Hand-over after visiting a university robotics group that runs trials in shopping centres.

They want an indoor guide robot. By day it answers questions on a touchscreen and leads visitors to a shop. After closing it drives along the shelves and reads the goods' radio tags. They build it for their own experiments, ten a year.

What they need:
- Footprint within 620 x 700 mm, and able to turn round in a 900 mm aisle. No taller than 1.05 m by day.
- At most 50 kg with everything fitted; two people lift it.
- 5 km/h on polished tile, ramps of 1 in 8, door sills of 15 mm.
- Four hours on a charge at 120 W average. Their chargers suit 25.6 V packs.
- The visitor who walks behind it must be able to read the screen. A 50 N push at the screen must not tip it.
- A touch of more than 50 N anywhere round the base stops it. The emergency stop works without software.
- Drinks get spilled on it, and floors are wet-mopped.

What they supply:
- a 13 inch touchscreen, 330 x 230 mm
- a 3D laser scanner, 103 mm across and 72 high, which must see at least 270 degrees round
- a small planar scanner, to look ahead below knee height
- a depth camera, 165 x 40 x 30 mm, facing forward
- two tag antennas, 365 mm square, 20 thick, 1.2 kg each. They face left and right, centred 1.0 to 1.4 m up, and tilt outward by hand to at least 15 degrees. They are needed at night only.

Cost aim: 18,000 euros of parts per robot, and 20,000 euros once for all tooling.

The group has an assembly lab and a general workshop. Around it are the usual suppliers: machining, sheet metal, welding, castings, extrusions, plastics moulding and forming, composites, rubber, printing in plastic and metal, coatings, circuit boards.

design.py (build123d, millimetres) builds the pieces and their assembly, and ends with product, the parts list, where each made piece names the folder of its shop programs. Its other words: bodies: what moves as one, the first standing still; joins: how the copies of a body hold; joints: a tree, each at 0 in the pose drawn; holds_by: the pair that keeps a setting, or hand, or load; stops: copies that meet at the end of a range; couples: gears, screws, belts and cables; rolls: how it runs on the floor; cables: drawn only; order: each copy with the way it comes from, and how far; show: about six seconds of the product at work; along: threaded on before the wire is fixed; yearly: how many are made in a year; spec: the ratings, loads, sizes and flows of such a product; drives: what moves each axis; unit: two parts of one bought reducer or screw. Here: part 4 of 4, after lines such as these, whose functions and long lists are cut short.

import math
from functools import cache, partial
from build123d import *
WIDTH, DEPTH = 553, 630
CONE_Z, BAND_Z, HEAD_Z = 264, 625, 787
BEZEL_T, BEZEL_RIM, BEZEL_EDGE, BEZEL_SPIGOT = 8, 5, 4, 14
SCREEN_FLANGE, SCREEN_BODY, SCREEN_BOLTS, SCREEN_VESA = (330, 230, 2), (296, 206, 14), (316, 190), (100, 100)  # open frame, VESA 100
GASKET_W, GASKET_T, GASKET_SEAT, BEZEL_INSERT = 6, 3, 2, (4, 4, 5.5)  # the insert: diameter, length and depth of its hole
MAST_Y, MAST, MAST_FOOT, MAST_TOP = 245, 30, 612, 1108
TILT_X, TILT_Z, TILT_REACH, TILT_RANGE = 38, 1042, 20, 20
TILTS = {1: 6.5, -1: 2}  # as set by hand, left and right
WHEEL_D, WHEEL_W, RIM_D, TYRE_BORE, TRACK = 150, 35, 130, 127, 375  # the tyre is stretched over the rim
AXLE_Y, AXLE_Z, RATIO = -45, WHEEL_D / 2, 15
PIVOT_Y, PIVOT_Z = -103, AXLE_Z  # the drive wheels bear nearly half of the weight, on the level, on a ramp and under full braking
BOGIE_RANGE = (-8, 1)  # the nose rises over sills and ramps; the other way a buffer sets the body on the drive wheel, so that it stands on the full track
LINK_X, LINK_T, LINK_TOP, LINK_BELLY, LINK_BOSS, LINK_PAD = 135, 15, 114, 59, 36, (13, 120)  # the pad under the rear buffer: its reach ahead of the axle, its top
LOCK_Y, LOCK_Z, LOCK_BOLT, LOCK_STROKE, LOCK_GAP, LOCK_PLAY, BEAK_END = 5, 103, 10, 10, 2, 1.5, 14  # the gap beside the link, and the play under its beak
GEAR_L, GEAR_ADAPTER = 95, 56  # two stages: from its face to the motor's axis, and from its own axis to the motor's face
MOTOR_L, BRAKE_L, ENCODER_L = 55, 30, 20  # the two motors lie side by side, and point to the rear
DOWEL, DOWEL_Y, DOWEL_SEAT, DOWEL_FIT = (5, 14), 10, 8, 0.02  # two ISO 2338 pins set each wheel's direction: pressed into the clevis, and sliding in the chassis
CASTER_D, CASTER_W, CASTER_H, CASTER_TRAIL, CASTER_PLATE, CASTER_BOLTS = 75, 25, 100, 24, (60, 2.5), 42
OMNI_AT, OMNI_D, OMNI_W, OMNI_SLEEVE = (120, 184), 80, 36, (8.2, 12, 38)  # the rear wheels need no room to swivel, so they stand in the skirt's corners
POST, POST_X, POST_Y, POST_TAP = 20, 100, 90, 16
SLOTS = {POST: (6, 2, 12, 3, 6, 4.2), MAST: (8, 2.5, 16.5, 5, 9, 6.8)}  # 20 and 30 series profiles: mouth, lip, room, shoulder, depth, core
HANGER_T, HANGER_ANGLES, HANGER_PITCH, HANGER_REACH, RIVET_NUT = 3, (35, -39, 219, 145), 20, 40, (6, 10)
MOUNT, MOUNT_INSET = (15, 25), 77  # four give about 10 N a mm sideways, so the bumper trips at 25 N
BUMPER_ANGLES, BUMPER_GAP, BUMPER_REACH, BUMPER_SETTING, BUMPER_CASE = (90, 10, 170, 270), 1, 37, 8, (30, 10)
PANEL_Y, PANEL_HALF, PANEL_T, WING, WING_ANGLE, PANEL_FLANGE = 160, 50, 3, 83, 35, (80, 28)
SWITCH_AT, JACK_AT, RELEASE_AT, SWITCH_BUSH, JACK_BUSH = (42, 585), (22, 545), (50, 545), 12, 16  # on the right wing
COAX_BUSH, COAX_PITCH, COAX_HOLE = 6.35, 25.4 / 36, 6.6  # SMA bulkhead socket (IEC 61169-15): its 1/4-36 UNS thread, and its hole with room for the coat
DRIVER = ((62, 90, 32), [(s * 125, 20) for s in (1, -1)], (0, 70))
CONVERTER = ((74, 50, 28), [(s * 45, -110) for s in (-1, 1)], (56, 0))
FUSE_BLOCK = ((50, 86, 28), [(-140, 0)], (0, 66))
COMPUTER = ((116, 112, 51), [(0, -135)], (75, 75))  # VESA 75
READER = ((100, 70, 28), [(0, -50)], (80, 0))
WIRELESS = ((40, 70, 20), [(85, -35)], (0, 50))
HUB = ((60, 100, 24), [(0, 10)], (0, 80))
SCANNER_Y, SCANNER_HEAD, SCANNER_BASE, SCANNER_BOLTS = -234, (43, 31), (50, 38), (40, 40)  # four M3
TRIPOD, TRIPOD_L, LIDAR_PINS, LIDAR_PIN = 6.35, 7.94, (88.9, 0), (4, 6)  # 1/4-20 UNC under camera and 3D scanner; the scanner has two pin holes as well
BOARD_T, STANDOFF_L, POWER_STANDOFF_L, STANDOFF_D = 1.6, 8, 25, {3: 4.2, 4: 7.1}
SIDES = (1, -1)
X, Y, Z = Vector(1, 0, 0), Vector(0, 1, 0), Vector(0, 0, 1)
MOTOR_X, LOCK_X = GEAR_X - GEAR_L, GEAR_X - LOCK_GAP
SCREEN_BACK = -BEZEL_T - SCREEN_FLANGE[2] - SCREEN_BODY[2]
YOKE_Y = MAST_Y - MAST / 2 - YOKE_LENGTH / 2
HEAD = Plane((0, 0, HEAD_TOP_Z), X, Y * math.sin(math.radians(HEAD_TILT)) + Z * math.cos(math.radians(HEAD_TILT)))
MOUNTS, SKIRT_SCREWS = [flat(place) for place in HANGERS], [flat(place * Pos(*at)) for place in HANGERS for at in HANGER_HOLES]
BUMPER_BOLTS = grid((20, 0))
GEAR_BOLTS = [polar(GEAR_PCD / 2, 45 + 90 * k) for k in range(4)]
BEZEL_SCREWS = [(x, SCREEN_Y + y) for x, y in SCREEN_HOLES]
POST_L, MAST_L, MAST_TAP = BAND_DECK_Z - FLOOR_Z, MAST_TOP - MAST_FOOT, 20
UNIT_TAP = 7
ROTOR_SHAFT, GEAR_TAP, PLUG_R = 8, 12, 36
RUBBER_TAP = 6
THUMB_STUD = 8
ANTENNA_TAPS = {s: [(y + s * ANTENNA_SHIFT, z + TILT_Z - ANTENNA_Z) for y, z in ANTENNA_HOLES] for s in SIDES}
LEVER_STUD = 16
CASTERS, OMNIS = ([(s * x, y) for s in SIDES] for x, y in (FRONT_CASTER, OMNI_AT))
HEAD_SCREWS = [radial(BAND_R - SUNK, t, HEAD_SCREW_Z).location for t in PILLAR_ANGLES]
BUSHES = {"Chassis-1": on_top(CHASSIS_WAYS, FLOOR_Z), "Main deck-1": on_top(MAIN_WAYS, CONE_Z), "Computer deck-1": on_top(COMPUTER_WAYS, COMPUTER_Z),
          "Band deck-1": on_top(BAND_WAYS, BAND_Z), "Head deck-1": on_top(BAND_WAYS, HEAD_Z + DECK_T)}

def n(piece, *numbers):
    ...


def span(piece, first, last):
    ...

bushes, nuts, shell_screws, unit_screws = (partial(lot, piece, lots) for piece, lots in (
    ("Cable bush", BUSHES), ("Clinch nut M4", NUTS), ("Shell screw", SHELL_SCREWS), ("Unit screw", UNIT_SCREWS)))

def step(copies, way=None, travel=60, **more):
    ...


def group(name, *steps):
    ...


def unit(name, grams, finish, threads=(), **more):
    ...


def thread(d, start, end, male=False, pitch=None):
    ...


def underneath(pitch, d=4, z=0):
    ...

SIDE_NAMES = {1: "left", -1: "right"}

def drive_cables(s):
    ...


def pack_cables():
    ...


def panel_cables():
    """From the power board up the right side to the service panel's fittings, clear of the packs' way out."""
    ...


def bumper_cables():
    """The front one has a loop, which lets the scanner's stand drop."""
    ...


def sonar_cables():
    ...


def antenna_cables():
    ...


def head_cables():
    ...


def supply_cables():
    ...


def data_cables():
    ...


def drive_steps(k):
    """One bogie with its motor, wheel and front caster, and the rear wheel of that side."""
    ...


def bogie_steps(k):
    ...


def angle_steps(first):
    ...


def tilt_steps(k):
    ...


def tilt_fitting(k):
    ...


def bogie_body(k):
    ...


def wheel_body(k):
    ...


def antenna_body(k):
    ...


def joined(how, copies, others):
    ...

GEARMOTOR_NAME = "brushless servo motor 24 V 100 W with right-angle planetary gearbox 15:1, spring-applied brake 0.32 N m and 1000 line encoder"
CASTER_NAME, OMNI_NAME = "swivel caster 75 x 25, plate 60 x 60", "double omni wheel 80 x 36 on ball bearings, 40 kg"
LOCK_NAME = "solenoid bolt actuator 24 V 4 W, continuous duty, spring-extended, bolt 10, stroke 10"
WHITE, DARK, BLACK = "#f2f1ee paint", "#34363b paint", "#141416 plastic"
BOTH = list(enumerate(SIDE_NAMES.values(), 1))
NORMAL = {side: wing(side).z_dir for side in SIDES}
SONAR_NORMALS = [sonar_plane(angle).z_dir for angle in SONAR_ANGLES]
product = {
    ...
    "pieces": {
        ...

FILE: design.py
        "Standoff": {"bought": f"STANDOFF M3x{STANDOFF_L}"}, "Long standoff": {"bought": f"STANDOFF M3x{POWER_STANDOFF_L}"},
        "Tray standoff": {"bought": f"STANDOFF M4x{STANDOFF_L}"}, "Insert": {"bought": "INSERT M4x6"}, "Bezel insert": {"bought": f"INSERT M3x{BEZEL_INSERT[1]}"},
        "Jaw nut": {"bought": "ISO7040 M5"}, "Omni nut": {"bought": "ISO7040 M8"}, "Band screw": {"bought": "TAPPING 2.9x13"},
        "Clevis dowel": {"bought": f"ISO2338 {DOWEL[0]}x{DOWEL[1]}"}, "Hanger spacer": unit("aluminium spacer 4.3 x 10 x 12", 2, "aluminium"),
        "Tripod screw": unit("button head screw 1/4-20 UNC x 5/16", 3, "zinc steel", [thread(TRIPOD, (0, 0, 0), (0, 0, -TRIPOD_L), True)]),
        "Pilot pin": unit("self-clinching pilot pin 4 x 6", 0.6, "steel"),
        "Thumb screw": unit("knurled thumb screw DIN 464 M4 x 8", 8, "zinc steel", [thread(4, (0, 0, 0), (0, 0, -THUMB_STUD), True)]),
        "Tilt sleeve": unit("steel spacer 6.2 x 12 x 7", 4.5, "zinc steel"),
        "Bearing outer ring": {"bought": "BEARING 6002"}, "Bearing inner ring": {"bought": "BEARING 6002"},
        "Circlip": unit("retaining ring DIN 472 32 x 1.2", 2, "blackened steel", material="spring steel", flexible=True),
        "Gearhead key": unit("parallel key DIN 6885 A 5 x 5 x 25", 5, "steel"), "Wheel key": unit("parallel key DIN 6885 A 5 x 5 x 12", 2, "steel"),
        "Rivet nut": unit("knurled flush-head rivet nut M4", 1.2, "zinc steel", [thread(4, (0, 0, 3), (0, 0, RIVET_NUT[1]))]),
        "Fan guard": unit("wire finger guard for a 60 mm fan", 8, "chrome"),
        "Wheel washer": unit("shaft end washer 6.6 x 24 x 2.5", 8, "zinc steel"), "Pivot bush": unit("flanged plain bush 12 x 14 x 9", 5, "bronze", material="sintered bronze"),
        **{name: unit(f"slot nut M5, slot {SLOTS[size][0]}", grams, "zinc steel", [thread(5, (0, 0, -0.6), (0, 0, 1 - SLOTS[size][4]))])
           for name, size, grams in (("Angle nut", POST, 3), ("Mast slot nut", MAST, 7))},
        "Gearhead": unit(GEARMOTOR_NAME, 1200, "steel", [thread(5, (x, y, 0), (x, y, -GEAR_TAP)) for x, y in GEAR_BOLTS]), "Gearhead output": unit(GEARMOTOR_NAME, 650, "steel"),
        "Motor stator": unit(GEARMOTOR_NAME, 520, "black paint"), "Motor rotor": unit(GEARMOTOR_NAME, 330, "steel"), "Brake": unit(GEARMOTOR_NAME, 300, "zinc steel"),
        "Encoder": unit(GEARMOTOR_NAME, 50, BLACK), "Lock case": unit(LOCK_NAME, 190, "zinc steel"), "Lock bolt": unit(LOCK_NAME, 50, "steel"),
        "Omni wheel": unit(OMNI_NAME, 220, "grey rubber"), "Omni sleeve": unit(OMNI_NAME, 18, "steel"),
        "Tyre": unit("press-on polyurethane tyre 150 x 35, for a 130 rim", 190, "grey rubber", material="TPU"),
        "Caster plate": unit(CASTER_NAME, 125, "zinc steel"), "Caster fork": unit(CASTER_NAME, 130, "zinc steel"), "Caster wheel": unit(CASTER_NAME, 95, "grey rubber"),
        "Buffer": unit("rubber buffer 25 x 10, M4, 70 Shore", 12, "black rubber", [thread(4, (0, 0, 0), (0, 0, RUBBER_TAP))], material="rubber NR"),
        "Rubber mount": unit("rubber mount 15 x 25, M4 both ends, 40 Shore", 9, "black rubber",
                             [thread(4, (0, 0, z), (0, 0, z + RUBBER_TAP)) for z in (0, MOUNT[1] - RUBBER_TAP)], material="rubber NR"),
        "Bumper switch": unit("plunger limit switch, normally closed, 24 V 3 A, 20 mm overtravel", 22, BLACK, [thread(4, (*at, 0), (*at, BUMPER_CASE[1])) for at in BUMPER_BOLTS]),
        "Cable bush": unit("nylon snap bush for a 30 mm hole", 2, BLACK, material="PA6"),
        "Battery": unit("LiFePO4 battery pack 12.8 V 25 Ah for series use, with 30 A protection board and thermistor", 3100, "#23272e plastic"),
        "Battery pad": unit("soft self-adhesive foam strip 30 x 10", 4, "black rubber", material="foam"),
        **{name: unit("closed-cell self-adhesive foam strip 6 x 3", 2, "black rubber", material="foam") for name in ("Screen gasket", "Hatch seal", "Cover gasket")},
        "Motor driver": unit("brushless servo driver 24 V 15 A with safe torque off, direction inhibit inputs and RS-485", 260, "black paint", underneath(DRIVER[2])),
        "Converter 12 V": unit("DC-DC converter 24 V to 12 V 10 A, with low-voltage cut-off", 220, "aluminium", underneath(CONVERTER[2])),
        "Converter 5 V": unit("DC-DC converter 12 V to 5 V 2 A", 200, "aluminium", underneath(CONVERTER[2])),
        "Fuse block": unit("covered blade fuse block 12 V, six ways with return bar", 130, BLACK, underneath(FUSE_BLOCK[2])),
        "Computer": unit("mini PC 12 V 35 W, VESA 75", 1100, "#3a3d42 paint", underneath(COMPUTER[2])),
        "Tag reader": unit("UHF RFID reader 920 MHz, two ports, 12 V 10 W", 400, "aluminium", underneath(READER[2])),
        "Wireless unit": unit("USB wireless LAN unit 5 V 2 W", 70, "white plastic", underneath(WIRELESS[2])),
        "Head hub": unit("USB-C display hub with audio amplifier 12 V 15 W", 190, "#3a3d42 paint", underneath(HUB[2])),
        "Laser scanner": unit("planar laser scanner 270 degrees, 10 m, 12 V 3 W", 130, "#0c0c0e plastic", underneath(SCANNER_BOLTS, 3)),
        "3D scanner": unit("16 channel 3D laser scanner 12 V 8 W", 830, "aluminium", underneath((0, 0), TRIPOD)),
        "Depth camera": unit("USB depth camera 5 V 2.5 W", 300, BLACK, underneath((0, 0), TRIPOD)),
        "Sonar": unit("ultrasonic range module 40 kHz 5 V", 9, "#55575c paint"), "Fan": unit("fan 60 x 60 x 15, 12 V 1.5 W", 45, BLACK),
        "Touchscreen": unit("13 inch open-frame touchscreen 3:2, 12 V 8 W, VESA 100", 1050, "#0d1626 plastic", underneath(SCREEN_VESA, 4, SCREEN_BACK + BEZEL_T)),
        "Speaker": unit("boxed speaker 8 ohm 5 W", 140, "#8b8d90 plastic"),
        "Microphone": unit("directional microphone capsule 12 mm", 8, BLACK),
        "Stop button": unit("emergency stop button 22 mm, twist release, two normally closed contacts, 24 V 6 A", 40, "#d0201c plastic",
                            [thread(22, (0, 0, 0), (0, 0, -14), True, 1.5)]),
        "Stop button nut": unit("locking ring M22 x 1.5", 3, BLACK, [thread(22, (0, 0, 0), (0, 0, 5), pitch=1.5)]),
        "Main switch": unit("toggle switch 24 V DC 30 A, M12 bush", 30, "steel", [thread(SWITCH_BUSH, (0, 0, -PANEL_T), (0, 0, 8), True, 1)]),
        "Brake release button": unit("momentary push button 24 V DC 2 A, M12 bush", 10, BLACK, [thread(SWITCH_BUSH, (0, 0, 0), (0, 0, -12), True, 1)]),
        **{name: unit("panel nut M12 x 1", 1.3, "steel", [thread(SWITCH_BUSH, (0, 0, 0), (0, 0, 3), pitch=1)]) for name in ("Main switch nut", "Release button nut")},
        "Charge socket": unit("locking panel socket, 3 poles, 10 A, M16 bush", 14, "steel", [thread(JACK_BUSH, (0, 0, 0), (0, 0, -10), True, 1)]),
        "Charge socket nut": unit("panel nut M16 x 1", 2.5, "steel", [thread(JACK_BUSH, (0, 0, 0), (0, 0, 3), pitch=1)]),
        "Coax socket": unit("50 ohm SMA bulkhead coaxial socket", 5, "brass", [thread(COAX_BUSH, (0, 0, -PANEL_T), (0, 0, 10), True, COAX_PITCH)]),
        "Coax nut": unit("panel nut 1/4-36 UNS", 0.5, "brass", [thread(COAX_BUSH, (0, 0, 0), (0, 0, 2), pitch=COAX_PITCH)]),
        **{f"{side.title()} antenna": unit(f"UHF RFID panel antenna 920 MHz, {side}-hand circular, 365 x 365", 1200, "#f4f2ef plastic",
                                           [thread(5, (0, y, z), (UNIT_TAP, y, z)) for y, z in ANTENNA_TAPS[s]]) for s, side in SIDE_NAMES.items()},
        "Clamp lever": unit("ratchet clamp lever M6 x 16", 30, "#e2571e plastic", [thread(6, (0, 0, 0), (0, 0, -LEVER_STUD), True)]),
        "Mast cap": unit("end cap for profile 30 x 30", 4, BLACK, material="PA6"),
    },
    "bodies": {
        "frame": ["Chassis-1"],
        **{f"{side} {name}": body(k) for k, side in BOTH
           for name, body in (("bogie", bogie_body), ("wheel", wheel_body), ("rotor", lambda k: n("Motor rotor", k)), ("antenna", antenna_body))},
        **{name.format(side): n(piece, k) for k, side in BOTH
           for name, piece in (("front {} fork", "Caster fork"), ("front {} caster", "Caster wheel"), ("rear {} wheel", "Omni wheel"), ("{} bolt", "Lock bolt"))},
    },
    "joins": [
        # acrylic adhesive on the shells, whose feet are bonded standing on the deck; the speaker and the foam strips are on adhesive tape
        *joined("glue", ["Window surround-1", "Left ledge-1", "Right ledge-1", "Cone foot-1", *span("Sonar bezel", 1, 5)], "Cone-1"),
        *joined("glue", span("Sonar", 1, 5), span("Sonar bezel", 1, 5)),
        ["Window pane-1", "Window surround-1", "glue"], ["Battery pad-1", "Battery strap-1", "glue"], ["Head bowl-1", "Head ring-1", "glue"],
        *joined("glue", ["Hatch rail-1", "Hatch tongue-1"], "Hatch-1"),
        *joined("glue", ["Screen gasket-1", "Speaker-1", "Microphone-1"], "Top bezel-1"), ["Cover gasket-1", "Board cover-1", "glue"], ["Hatch seal-1", "Lintel-1", "glue"],
        ["Lintel-1", "Service panel-1", "glue"],  # a bead of silicone seals the gutter to the panel
        *joined("press", span("Clevis dowel", 1, 4), n("Pivot clevis", 1, 1, 2, 2)),
        *joined("press", span("Pivot bush", 1, 4), n("Pivot clevis", 1, 1, 2, 2)), *joined("press", span("Bearing inner ring", 1, 4), n("Axle", 1, 1, 2, 2)),
        *joined("press", n("Tyre", 1, 2), n("Wheel hub", 1, 2)), ["Mast cap-1", "Mast-1", "press"],
        *joined("snap", n("Circlip", 1, 2), n("Axle housing", 1, 2)), *joined("snap", n("Pin clip", 1, 2), n("Pivot pin", 1, 2)),
        *[join for deck in BUSHES for join in joined("press", bushes(deck), deck)],  # they snap in behind small barbs
        *joined("press", span("Insert", 1, 4), "Lintel-1"), *joined("press", span("Bezel insert", 1, len(BEZEL_SCREWS)), "Top bezel-1"),  # knurled, and melted in
        *joined("crimp", span("Rivet nut", 1, len(SKIRT_SCREWS)), "Skirt-1"),  # each is pulled to a bulge behind the wall
        # standoffs, pilot pins and clinch nuts are pressed until the sheet flows into their groove
        *joined("press", span("Long standoff", 1, 6), "Chassis-1"), *joined("press", n("Pilot pin", 1, 2) + nuts("3D scanner"), "Sensor riser-2"),
        *joined("press", span("Standoff", 1, 4) + span("Tray standoff", 1, 4) + nuts("ring", "strap", "cover"), "Main deck-1"), *joined("press", nuts("camera"), "Sensor riser-1"),
        *joined("press", nuts("left wing", "right wing"), "Service panel-1"),
        *joined("press", nuts("left strap"), "Screen strap-1"), *joined("press", nuts("right strap"), "Screen strap-2"),
        *joined("press", span("Clinch nut M5", 1, 8), "Service panel-1"), *joined("press", span("Clinch nut M6", 1, 6), n("Antenna bracket", 1, 1, 2, 2, 1, 2)),
    ],
    "joints": [
        *[joint for s, (k, side) in zip(SIDES, BOTH) for joint in (
            {"name": f"{side} bogie", "type": "hinge", "on": "frame", "moves": f"{side} bogie", "at": [s * LINK_X, PIVOT_Y, PIVOT_Z], "axis": X,
             "range": list(BOGIE_RANGE), "holds_by": "load"},  # it swings freely, and the ground under its two wheels sets it
            {"name": f"{side} wheel", "type": "hinge", "on": f"{side} bogie", "moves": f"{side} wheel", "at": [s * TRACK / 2, AXLE_Y, AXLE_Z], "axis": X},
            {"name": f"{side} rotor", "type": "hinge", "on": f"{side} bogie", "moves": f"{side} rotor", "at": [s * MOTOR_X, AXLE_Y + GEAR_ADAPTER + MOTOR_L / 2, AXLE_Z], "axis": Y},
            {"name": f"{side} lock", "type": "slide", "on": "frame", "moves": f"{side} bolt", "at": [s * (LOCK_X - 15), LOCK_Y, LOCK_Z], "axis": X * s, "range": [0, LOCK_STROKE]},
            {"name": f"{side} tilt", "type": "hinge", "on": "frame", "moves": f"{side} antenna", "at": [s * TILT_X, YOKE_Y, TILT_Z], "axis": Y * s,
             "range": [-TILTS[s], TILT_RANGE - TILTS[s]], "holds_by": [f"Clamp lever-{k}", "Yoke-1"]})],
        *[joint for (k, side), (x, y), rear_at in zip(BOTH, CASTERS, OMNIS) for joint in (
            {"name": f"front {side} swivel", "type": "hinge", "on": f"{side} bogie", "moves": f"front {side} fork", "at": [x, y, CASTER_H - 11], "axis": Z},
            {"name": f"front {side} caster", "type": "hinge", "on": f"front {side} fork", "moves": f"front {side} caster", "at": [x, y + CASTER_TRAIL, CASTER_D / 2], "axis": X},
            {"name": f"rear {side} wheel", "type": "hinge", "on": "frame", "moves": f"rear {side} wheel", "at": [*rear_at, OMNI_D / 2], "axis": X})],
    ],
    "stops": [stop for s, (k, side) in zip(SIDES, BOTH) for stop in (
        {"joint": f"{side} bogie", "at": BOGIE_RANGE[0], "between": [f"Bogie link-{k}", f"Buffer-{2 * k - 1}"]},
        {"joint": f"{side} bogie", "at": BOGIE_RANGE[1], "between": [f"Bogie link-{k}", f"Buffer-{2 * k}"]},
        *[{"joint": f"{side} lock", "at": end, "between": [f"Lock bolt-{k}", f"Lock case-{k}"]} for end in (0, LOCK_STROKE)],
        *[{"joint": f"{side} tilt", "at": end - TILTS[s], "between": [f"Clamp lever-{k}", "Yoke-1"]} for end in (0, TILT_RANGE)])],
    "couples": [{"follows": f"{side} rotor", "drive": f"{side} wheel", "ratio": RATIO, "between": [f"Motor rotor-{k}", f"Gearhead output-{k}"], "unit": True} for k, side in BOTH],
    "drives": [drive for k, side in BOTH for drive in (
        {"joint": f"{side} wheel", "by": [f"Motor stator-{k}", f"Motor rotor-{k}"], "rated": 3, "peak": 6, "speed": 1272, "brake": True},
        {"joint": f"{side} lock", "by": [f"Lock case-{k}", f"Lock bolt-{k}"], "rated": 5, "peak": 10, "speed": 100})],
    "rolls": {"along": -Y, "wheels": [[name.format(side), f"{piece}-{k}"] for k, side in BOTH
                                      for name, piece in (("{} wheel", "Tyre"), ("front {} caster", "Caster wheel"), ("rear {} wheel", "Omni wheel"))]},

    # Supply rails and what hangs on them; every lead but the 4 mm2 ones is a multi-core cable with its return, and each has keyed plugs.
    #   25.6 V, 23 A peak, 4 mm2: two 12.8 V packs in series, changed as a pair (XT60) > 25 A fuse > main switch > four branch fuses.
    #   Drives, 2 x 9 A peak, 1.5 mm2: 10 A fuse > relay > motor driver (XT30) > a cable each to the phases, and to the encoder with the Hall sensors.
    #   Control, 1.4 A, 0.34 mm2: 3 A fuse > arming relay > charge interlock > the stop button's two contacts. One feeds the precharge thermistors and the relay
    #     coils, which the sensor board switches on once both drivers have charged; if one hasn't within a second, it disarms. The other feeds the drivers' torque-off
    #     inputs and, through a relay each, the brakes (0.4 A each) and the bogie locks (0.17 A each). Either stops the robot alone.
    #     The lock relay closes only to cross an edge marked in the map, so the bolts stay shot at rest and on the level.
    #     Disarmed, both drive rails must fall: the sensor board doesn't start again if one stays live.
    #   Bumpers: the front switch holds both drivers' forward inhibit inputs, the rear one their reverse ones, so the robot stops at once and can back away.
    #     The side switches go to the sensor board, which stops it and steers it off.
    #   Standby, from the packs ahead of the main switch (2 A fuse) or from the charger, each through a diode: brake release button > brakes and locks, to push the
    #     robot by hand; and the charge relay's coil, so that the charger wakes flat packs. The plug's third pin pulls that relay, which also opens the control rail.
    #     Charging: socket (6 A charger, about 4.5 hours), 1 mm2 > charge relay > 7.5 A fuse > packs.
    #   12 V, 7 A peak: 5 A fuse, 0.75 mm2 > converter > 1.5 mm2 > fuse block > computer (5 A, 0.75 mm2); tag reader, 3D scanner and head hub with touchscreen,
    #     speaker and microphone (3 A, 0.5 mm2); laser scanner and fan (1 A, 0.25 mm2).
    #   5 V, 0.3 A: 12 V > converter, limited to 2 A > sensor board > five sonars. The 12 V converter cuts off at 23 V: that drops the arming relay too, and all draw ends.
    #   Data: sensor board > both drivers; computer > sensor board, both scanners, depth camera, reader, wireless unit and head hub; reader > sockets > antennas (coaxial).
    "cables": [*drive_cables(1), *drive_cables(-1), *pack_cables(), *panel_cables(), *supply_cables(), *bumper_cables(), *sonar_cables(), *data_cables(),
               *head_cables(), *antenna_cables()],
    # In service the hatch frees the board's cover, the fuses, the strap and the packs (by their handles, up 130 and out to the rear), then both boards and the computer.
    # Two people lift the robot by its skirt on to a block under the motors. The laser scanner drops out with its stand; the lower jaws and four thumb screws drop
    # the skirt, which frees wheels and bogies. Four screws in the upper ring lift the head off the 3D scanner and the fan, and four under its deck free the screen.
    "order": [
        *drive_steps(1), *drive_steps(2),
        group("battery strap", step("Battery strap-1"), step("Battery pad-1", -Z)),
        group("board cover", step("Board cover-1"), step("Cover gasket-1", -Z)),
        group("front bumper", step("Bumper plate-1"), step("Bumper switch-4", Z), step(n("Bumper screw", 7, 8), -Z, 20)),
        group("scanner", step("Scanner stand-1"), step("Laser scanner-1", Z), step(span("Scanner screw", 1, 4), -Z, 80)),
        group("skirt", step("Skirt-1"), step(span("Rivet nut", 1, len(SKIRT_SCREWS)), -Z, 20), step(span("Hanger spacer", 1, len(SKIRT_SCREWS)), -Z, 80),
              step(span("Skirt hanger", 1, 4), -Z, 80), step(span("Skirt screw", 1, len(SKIRT_SCREWS)), -Z, 30)),
        group("main deck", step("Main deck-1"), step(nuts("ring"), Z, 20), step(nuts("strap", "cover") + span("Standoff", 1, 4) + span("Tray standoff", 1, 4), -Z, 20),
              step(bushes("Main deck-1") + ["Fuse block-1", "Sensor board-1"], Z, 40), step(span("Board screw", 7, 10), Z, 20), step(unit_screws("fuse block"), -Z, 20),
              step("Lower ring-1", -Z, 120), step(shell_screws("ring"), -Z, 120)),
        group("camera", step("Sensor riser-1"), step(nuts("camera"), Z, 20), step("Depth camera-1", Z), step("Tripod screw-1", -Z, 40)),
        group("3D scanner", step("Sensor riser-2"), step(nuts("3D scanner"), Z, 20), step(n("Pilot pin", 1, 2), -Z, 40), step("3D scanner-1", Z), step("Tripod screw-2", -Z, 40)),
        group("lintel", step("Lintel-1"), step(n("Insert", 1, 2), -Y, 20), step(n("Insert", 3, 4) + ["Hatch seal-1"], Y, 20), step("Stop button-1", Y),
              step("Stop button nut-1", -Y)),
        group("service panel", step("Service panel-1"), step(n("Clinch nut M5", 1, 2), Z, 20), step(n("Clinch nut M5", 3, 4), -Z, 20),
              step(span("Clinch nut M5", 5, 8) + n("Coax socket", 1, 2), -Y, 30),
              step(n("Coax nut", 1, 2), Y, 20), step(nuts("left wing"), -NORMAL[1], 20), step("Earth screw-1", NORMAL[1], 20),
              step(nuts("right wing") + ["Main switch-1"], -NORMAL[-1], 30), step(["Main switch nut-1", "Charge socket-1", "Brake release button-1"], NORMAL[-1], 30),
              step(["Charge socket nut-1", "Release button nut-1"], -NORMAL[-1], 25), step("@lintel", Y), step(shell_screws("lintel"), -Y, 20)),
        group("computer deck", step("Computer deck-1"), step(bushes("Computer deck-1"), Z, 20), step(["Tag reader-1", "Wireless unit-1"], Z),
              step("@camera", Z, 80), step("@service panel", Z), step(unit_screws("computer deck") + n("Deck screw", 9, 10), -Z, 20)),
        group("computer", step("Computer tray-1"), step("Computer-1", Z), step(unit_screws("computer"), -Z, 20)),
        group("cone", step("Cone-1"), step("Window surround-1", Y, 70), step("Window pane-1", -Y), step("Cone foot-1", Y, 40), step("Left ledge-1", (-0.6, -0.8, -0.1), 40),
              step("Right ledge-1", (0.6, -0.8, -0.1), 40),
              *[move for k, way in enumerate(SONAR_NORMALS, 1) for move in (step(f"Sonar bezel-{k}", way, 20), step(f"Sonar-{k}", -way, 20))]),
        group("band deck", step("Band deck-1"), step(bushes("Band deck-1") + span("Pillar", 1, 4), Z, 20), step("@3D scanner", Z),
              step("Band ring-1", Z, 180), step(span("End screw", 5, 8) + unit_screws("band deck") + span("Band screw", 1, 4), -Z, 20)),
        group("grille", step("Band grille-1"), step("Fan-1", -Y, 30), step("Fan guard-1", -Y, 30), step(span("Fan screw", 1, 4), -Y, 30)),
        *[group(f"{side} strap", step(f"Screen strap-{k}"), step(nuts(f"{side} strap"), Z, 15)) for k, side in BOTH],
        group("screen", step("Top bezel-1"), step(span("Bezel insert", 1, len(BEZEL_SCREWS)) + ["Screen gasket-1", "Speaker-1", "Microphone-1"], -HEAD.z_dir, 40),
              step("Touchscreen-1", -HEAD.z_dir, 40), step(span("Bezel screw", 1, len(BEZEL_SCREWS)), -HEAD.z_dir, 20),
              step("@left strap", -HEAD.z_dir, 40), step("@right strap", -HEAD.z_dir, 40), step(unit_screws("screen"), -HEAD.z_dir, 20)),
        group("head", step("Head deck-1"), step(bushes("Head deck-1") + ["Head hub-1"], Z, 30), step(unit_screws("hub"), -Z, 20), step("Head ring-1", -Z),
              step(span("Band screw", 5, 8), Z, 20), step("Head bowl-1", Z), step("@screen", Z, 180), step(unit_screws("screen straps"), -Z, 20)),
        group("hatch", step("Hatch-1"), step(["Hatch rail-1", "Hatch tongue-1"], -Y)),
        *tilt_steps(1), *tilt_steps(2),
        group("mast", step("Mast-1"), step(span("Mast slot nut", 1, 3), Z, MAST_L), step("Mast slot nut-4", Z), step("Mast shelf-1", -Z), step("Mast screw-1", -Z, 40),
              *[move for k, s in enumerate(SIDES, 1) for move in (step(f"Post angle-{8 + k}", X * s, 30), step(f"Mast angle screw-{k}", X * s, 30))],
              step(n("Shelf screw", 5, 6), -Z, 40),
              step("Yoke-1", -Y), step(n("Yoke screw", 1, 2), -Y, 30), step("Mast cap-1", Z, 20), *tilt_fitting(1), *tilt_fitting(2)),

        step("Chassis-1"), step(span("Long standoff", 1, 6), -Z, 30), step("Ballast-1", -Z), step(span("Ballast screw", 1, 4), -Z, 30),
        step(bushes("Chassis-1") + n("Motor driver", 1, 2) + span("Bumper switch", 1, 3) + span("Skirt jaw", 1, 6) + ["Battery tray-1", "Converter 12 V-1", "Converter 5 V-1"], Z),
        step(span("Jaw screw", 1, 12) + span("Tray screw", 1, 4), Z, 30), step(span("Driver screw", 1, 8) + span("Bumper screw", 1, 6), -Z, 20),
        *[move for k, side in BOTH for move in (step(f"@{side} clevis", -Z), step(f"@{side} rear wheel", -Z), step([f"Lock case-{k}", f"Lock bolt-{k}"], -Z))],
        step(span("Buffer", 1, 4) + span("Rubber mount", 1, 4) + unit_screws("locks"), -Z),
        step(span("Clevis screw", 1, 4) + span("Buffer screw", 1, 4) + span("Chassis screw", 1, 8) + span("Mount screw", 1, 4), Z, 30),
        step(span("Post", 1, 4), Z), step(span("Post screw", 1, 4), -Z, 30), *angle_steps(1), *bogie_steps(1), *bogie_steps(2),
        step("Power board-1", Z), step(span("Board screw", 1, 6), Z, 20),
        step("@main deck", Z, 500), step(span("Deck screw", 1, 4), Z, 20), step("@computer", Z), step(unit_screws("tray"), Z, 20),
        step("Battery-1", Z, 200), step("Battery-2", Z, 200), step("@battery strap", Z), step("@board cover", Z), step(unit_screws("strap", "cover"), Z, 20),
        *angle_steps(5), step("@computer deck", Z, 200), step(span("Deck screw", 5, 8), Z, 20),
        step("@cone", Z, 400), step(shell_screws("left wing"), NORMAL[1], 30), step(shell_screws("right wing"), NORMAL[-1], 30),
        step("@band deck", Z), step(span("End screw", 1, 4) + n("Deck screw", 11, 12), Z, 20),
        step("Band pane-1", Z, 180), step("@grille", Z, 180), step("@head", Z),
        *[step(f"Head screw-{k}", place.z_axis.direction, 20) for k, place in enumerate(HEAD_SCREWS, 1)],
        step("@hatch", (0, 1, 1), 80, turn={"at": [0, DEPTH / 2 - 66, CONE_Z], "axis": X, "angle": -20}), step(n("Hatch screw", 1, 2), Y, 40),
        step("@skirt", path=[[0, 0, -51], [0, 13, 0], [0, 0, -110]]),
        step(span("Thumb screw", 1, 4) + span("Skirt jaw", 7, 12), -Z, 100), step(span("Jaw nut", 1, 12), -Z, 20),
        step("@scanner", -Z, 160), step("@front bumper", -Z, 100), step(n("Stand screw", 1, 2), -Z, 20),
        step("@mast", Y, 400), step(span("Shelf screw", 1, 4), Y, 30),
    ],
    "show": [{"move": {"left lock": LOCK_STROKE, "right lock": LOCK_STROKE}, "seconds": 0.2}, {"move": {"roll": 500}, "seconds": 1.5},
             {"move": {"left tilt": 12, "right tilt": 16}, "seconds": 1}, {"move": {"roll": 1000}, "seconds": 1.5},
             {"move": {"roll": 900, "front left swivel": 180, "front right swivel": 180}, "seconds": 0.6}, {"move": {"roll": 0, "left tilt": 0, "right tilt": 0}, "seconds": 1.5},
             {"move": {"left lock": 0, "right lock": 0}, "seconds": 0.2}],
    "spec": {"size": [WIDTH, DEPTH, None], "grams": 48000, "volts": 25.6, "watts": 120, "run_hours": 4},
}
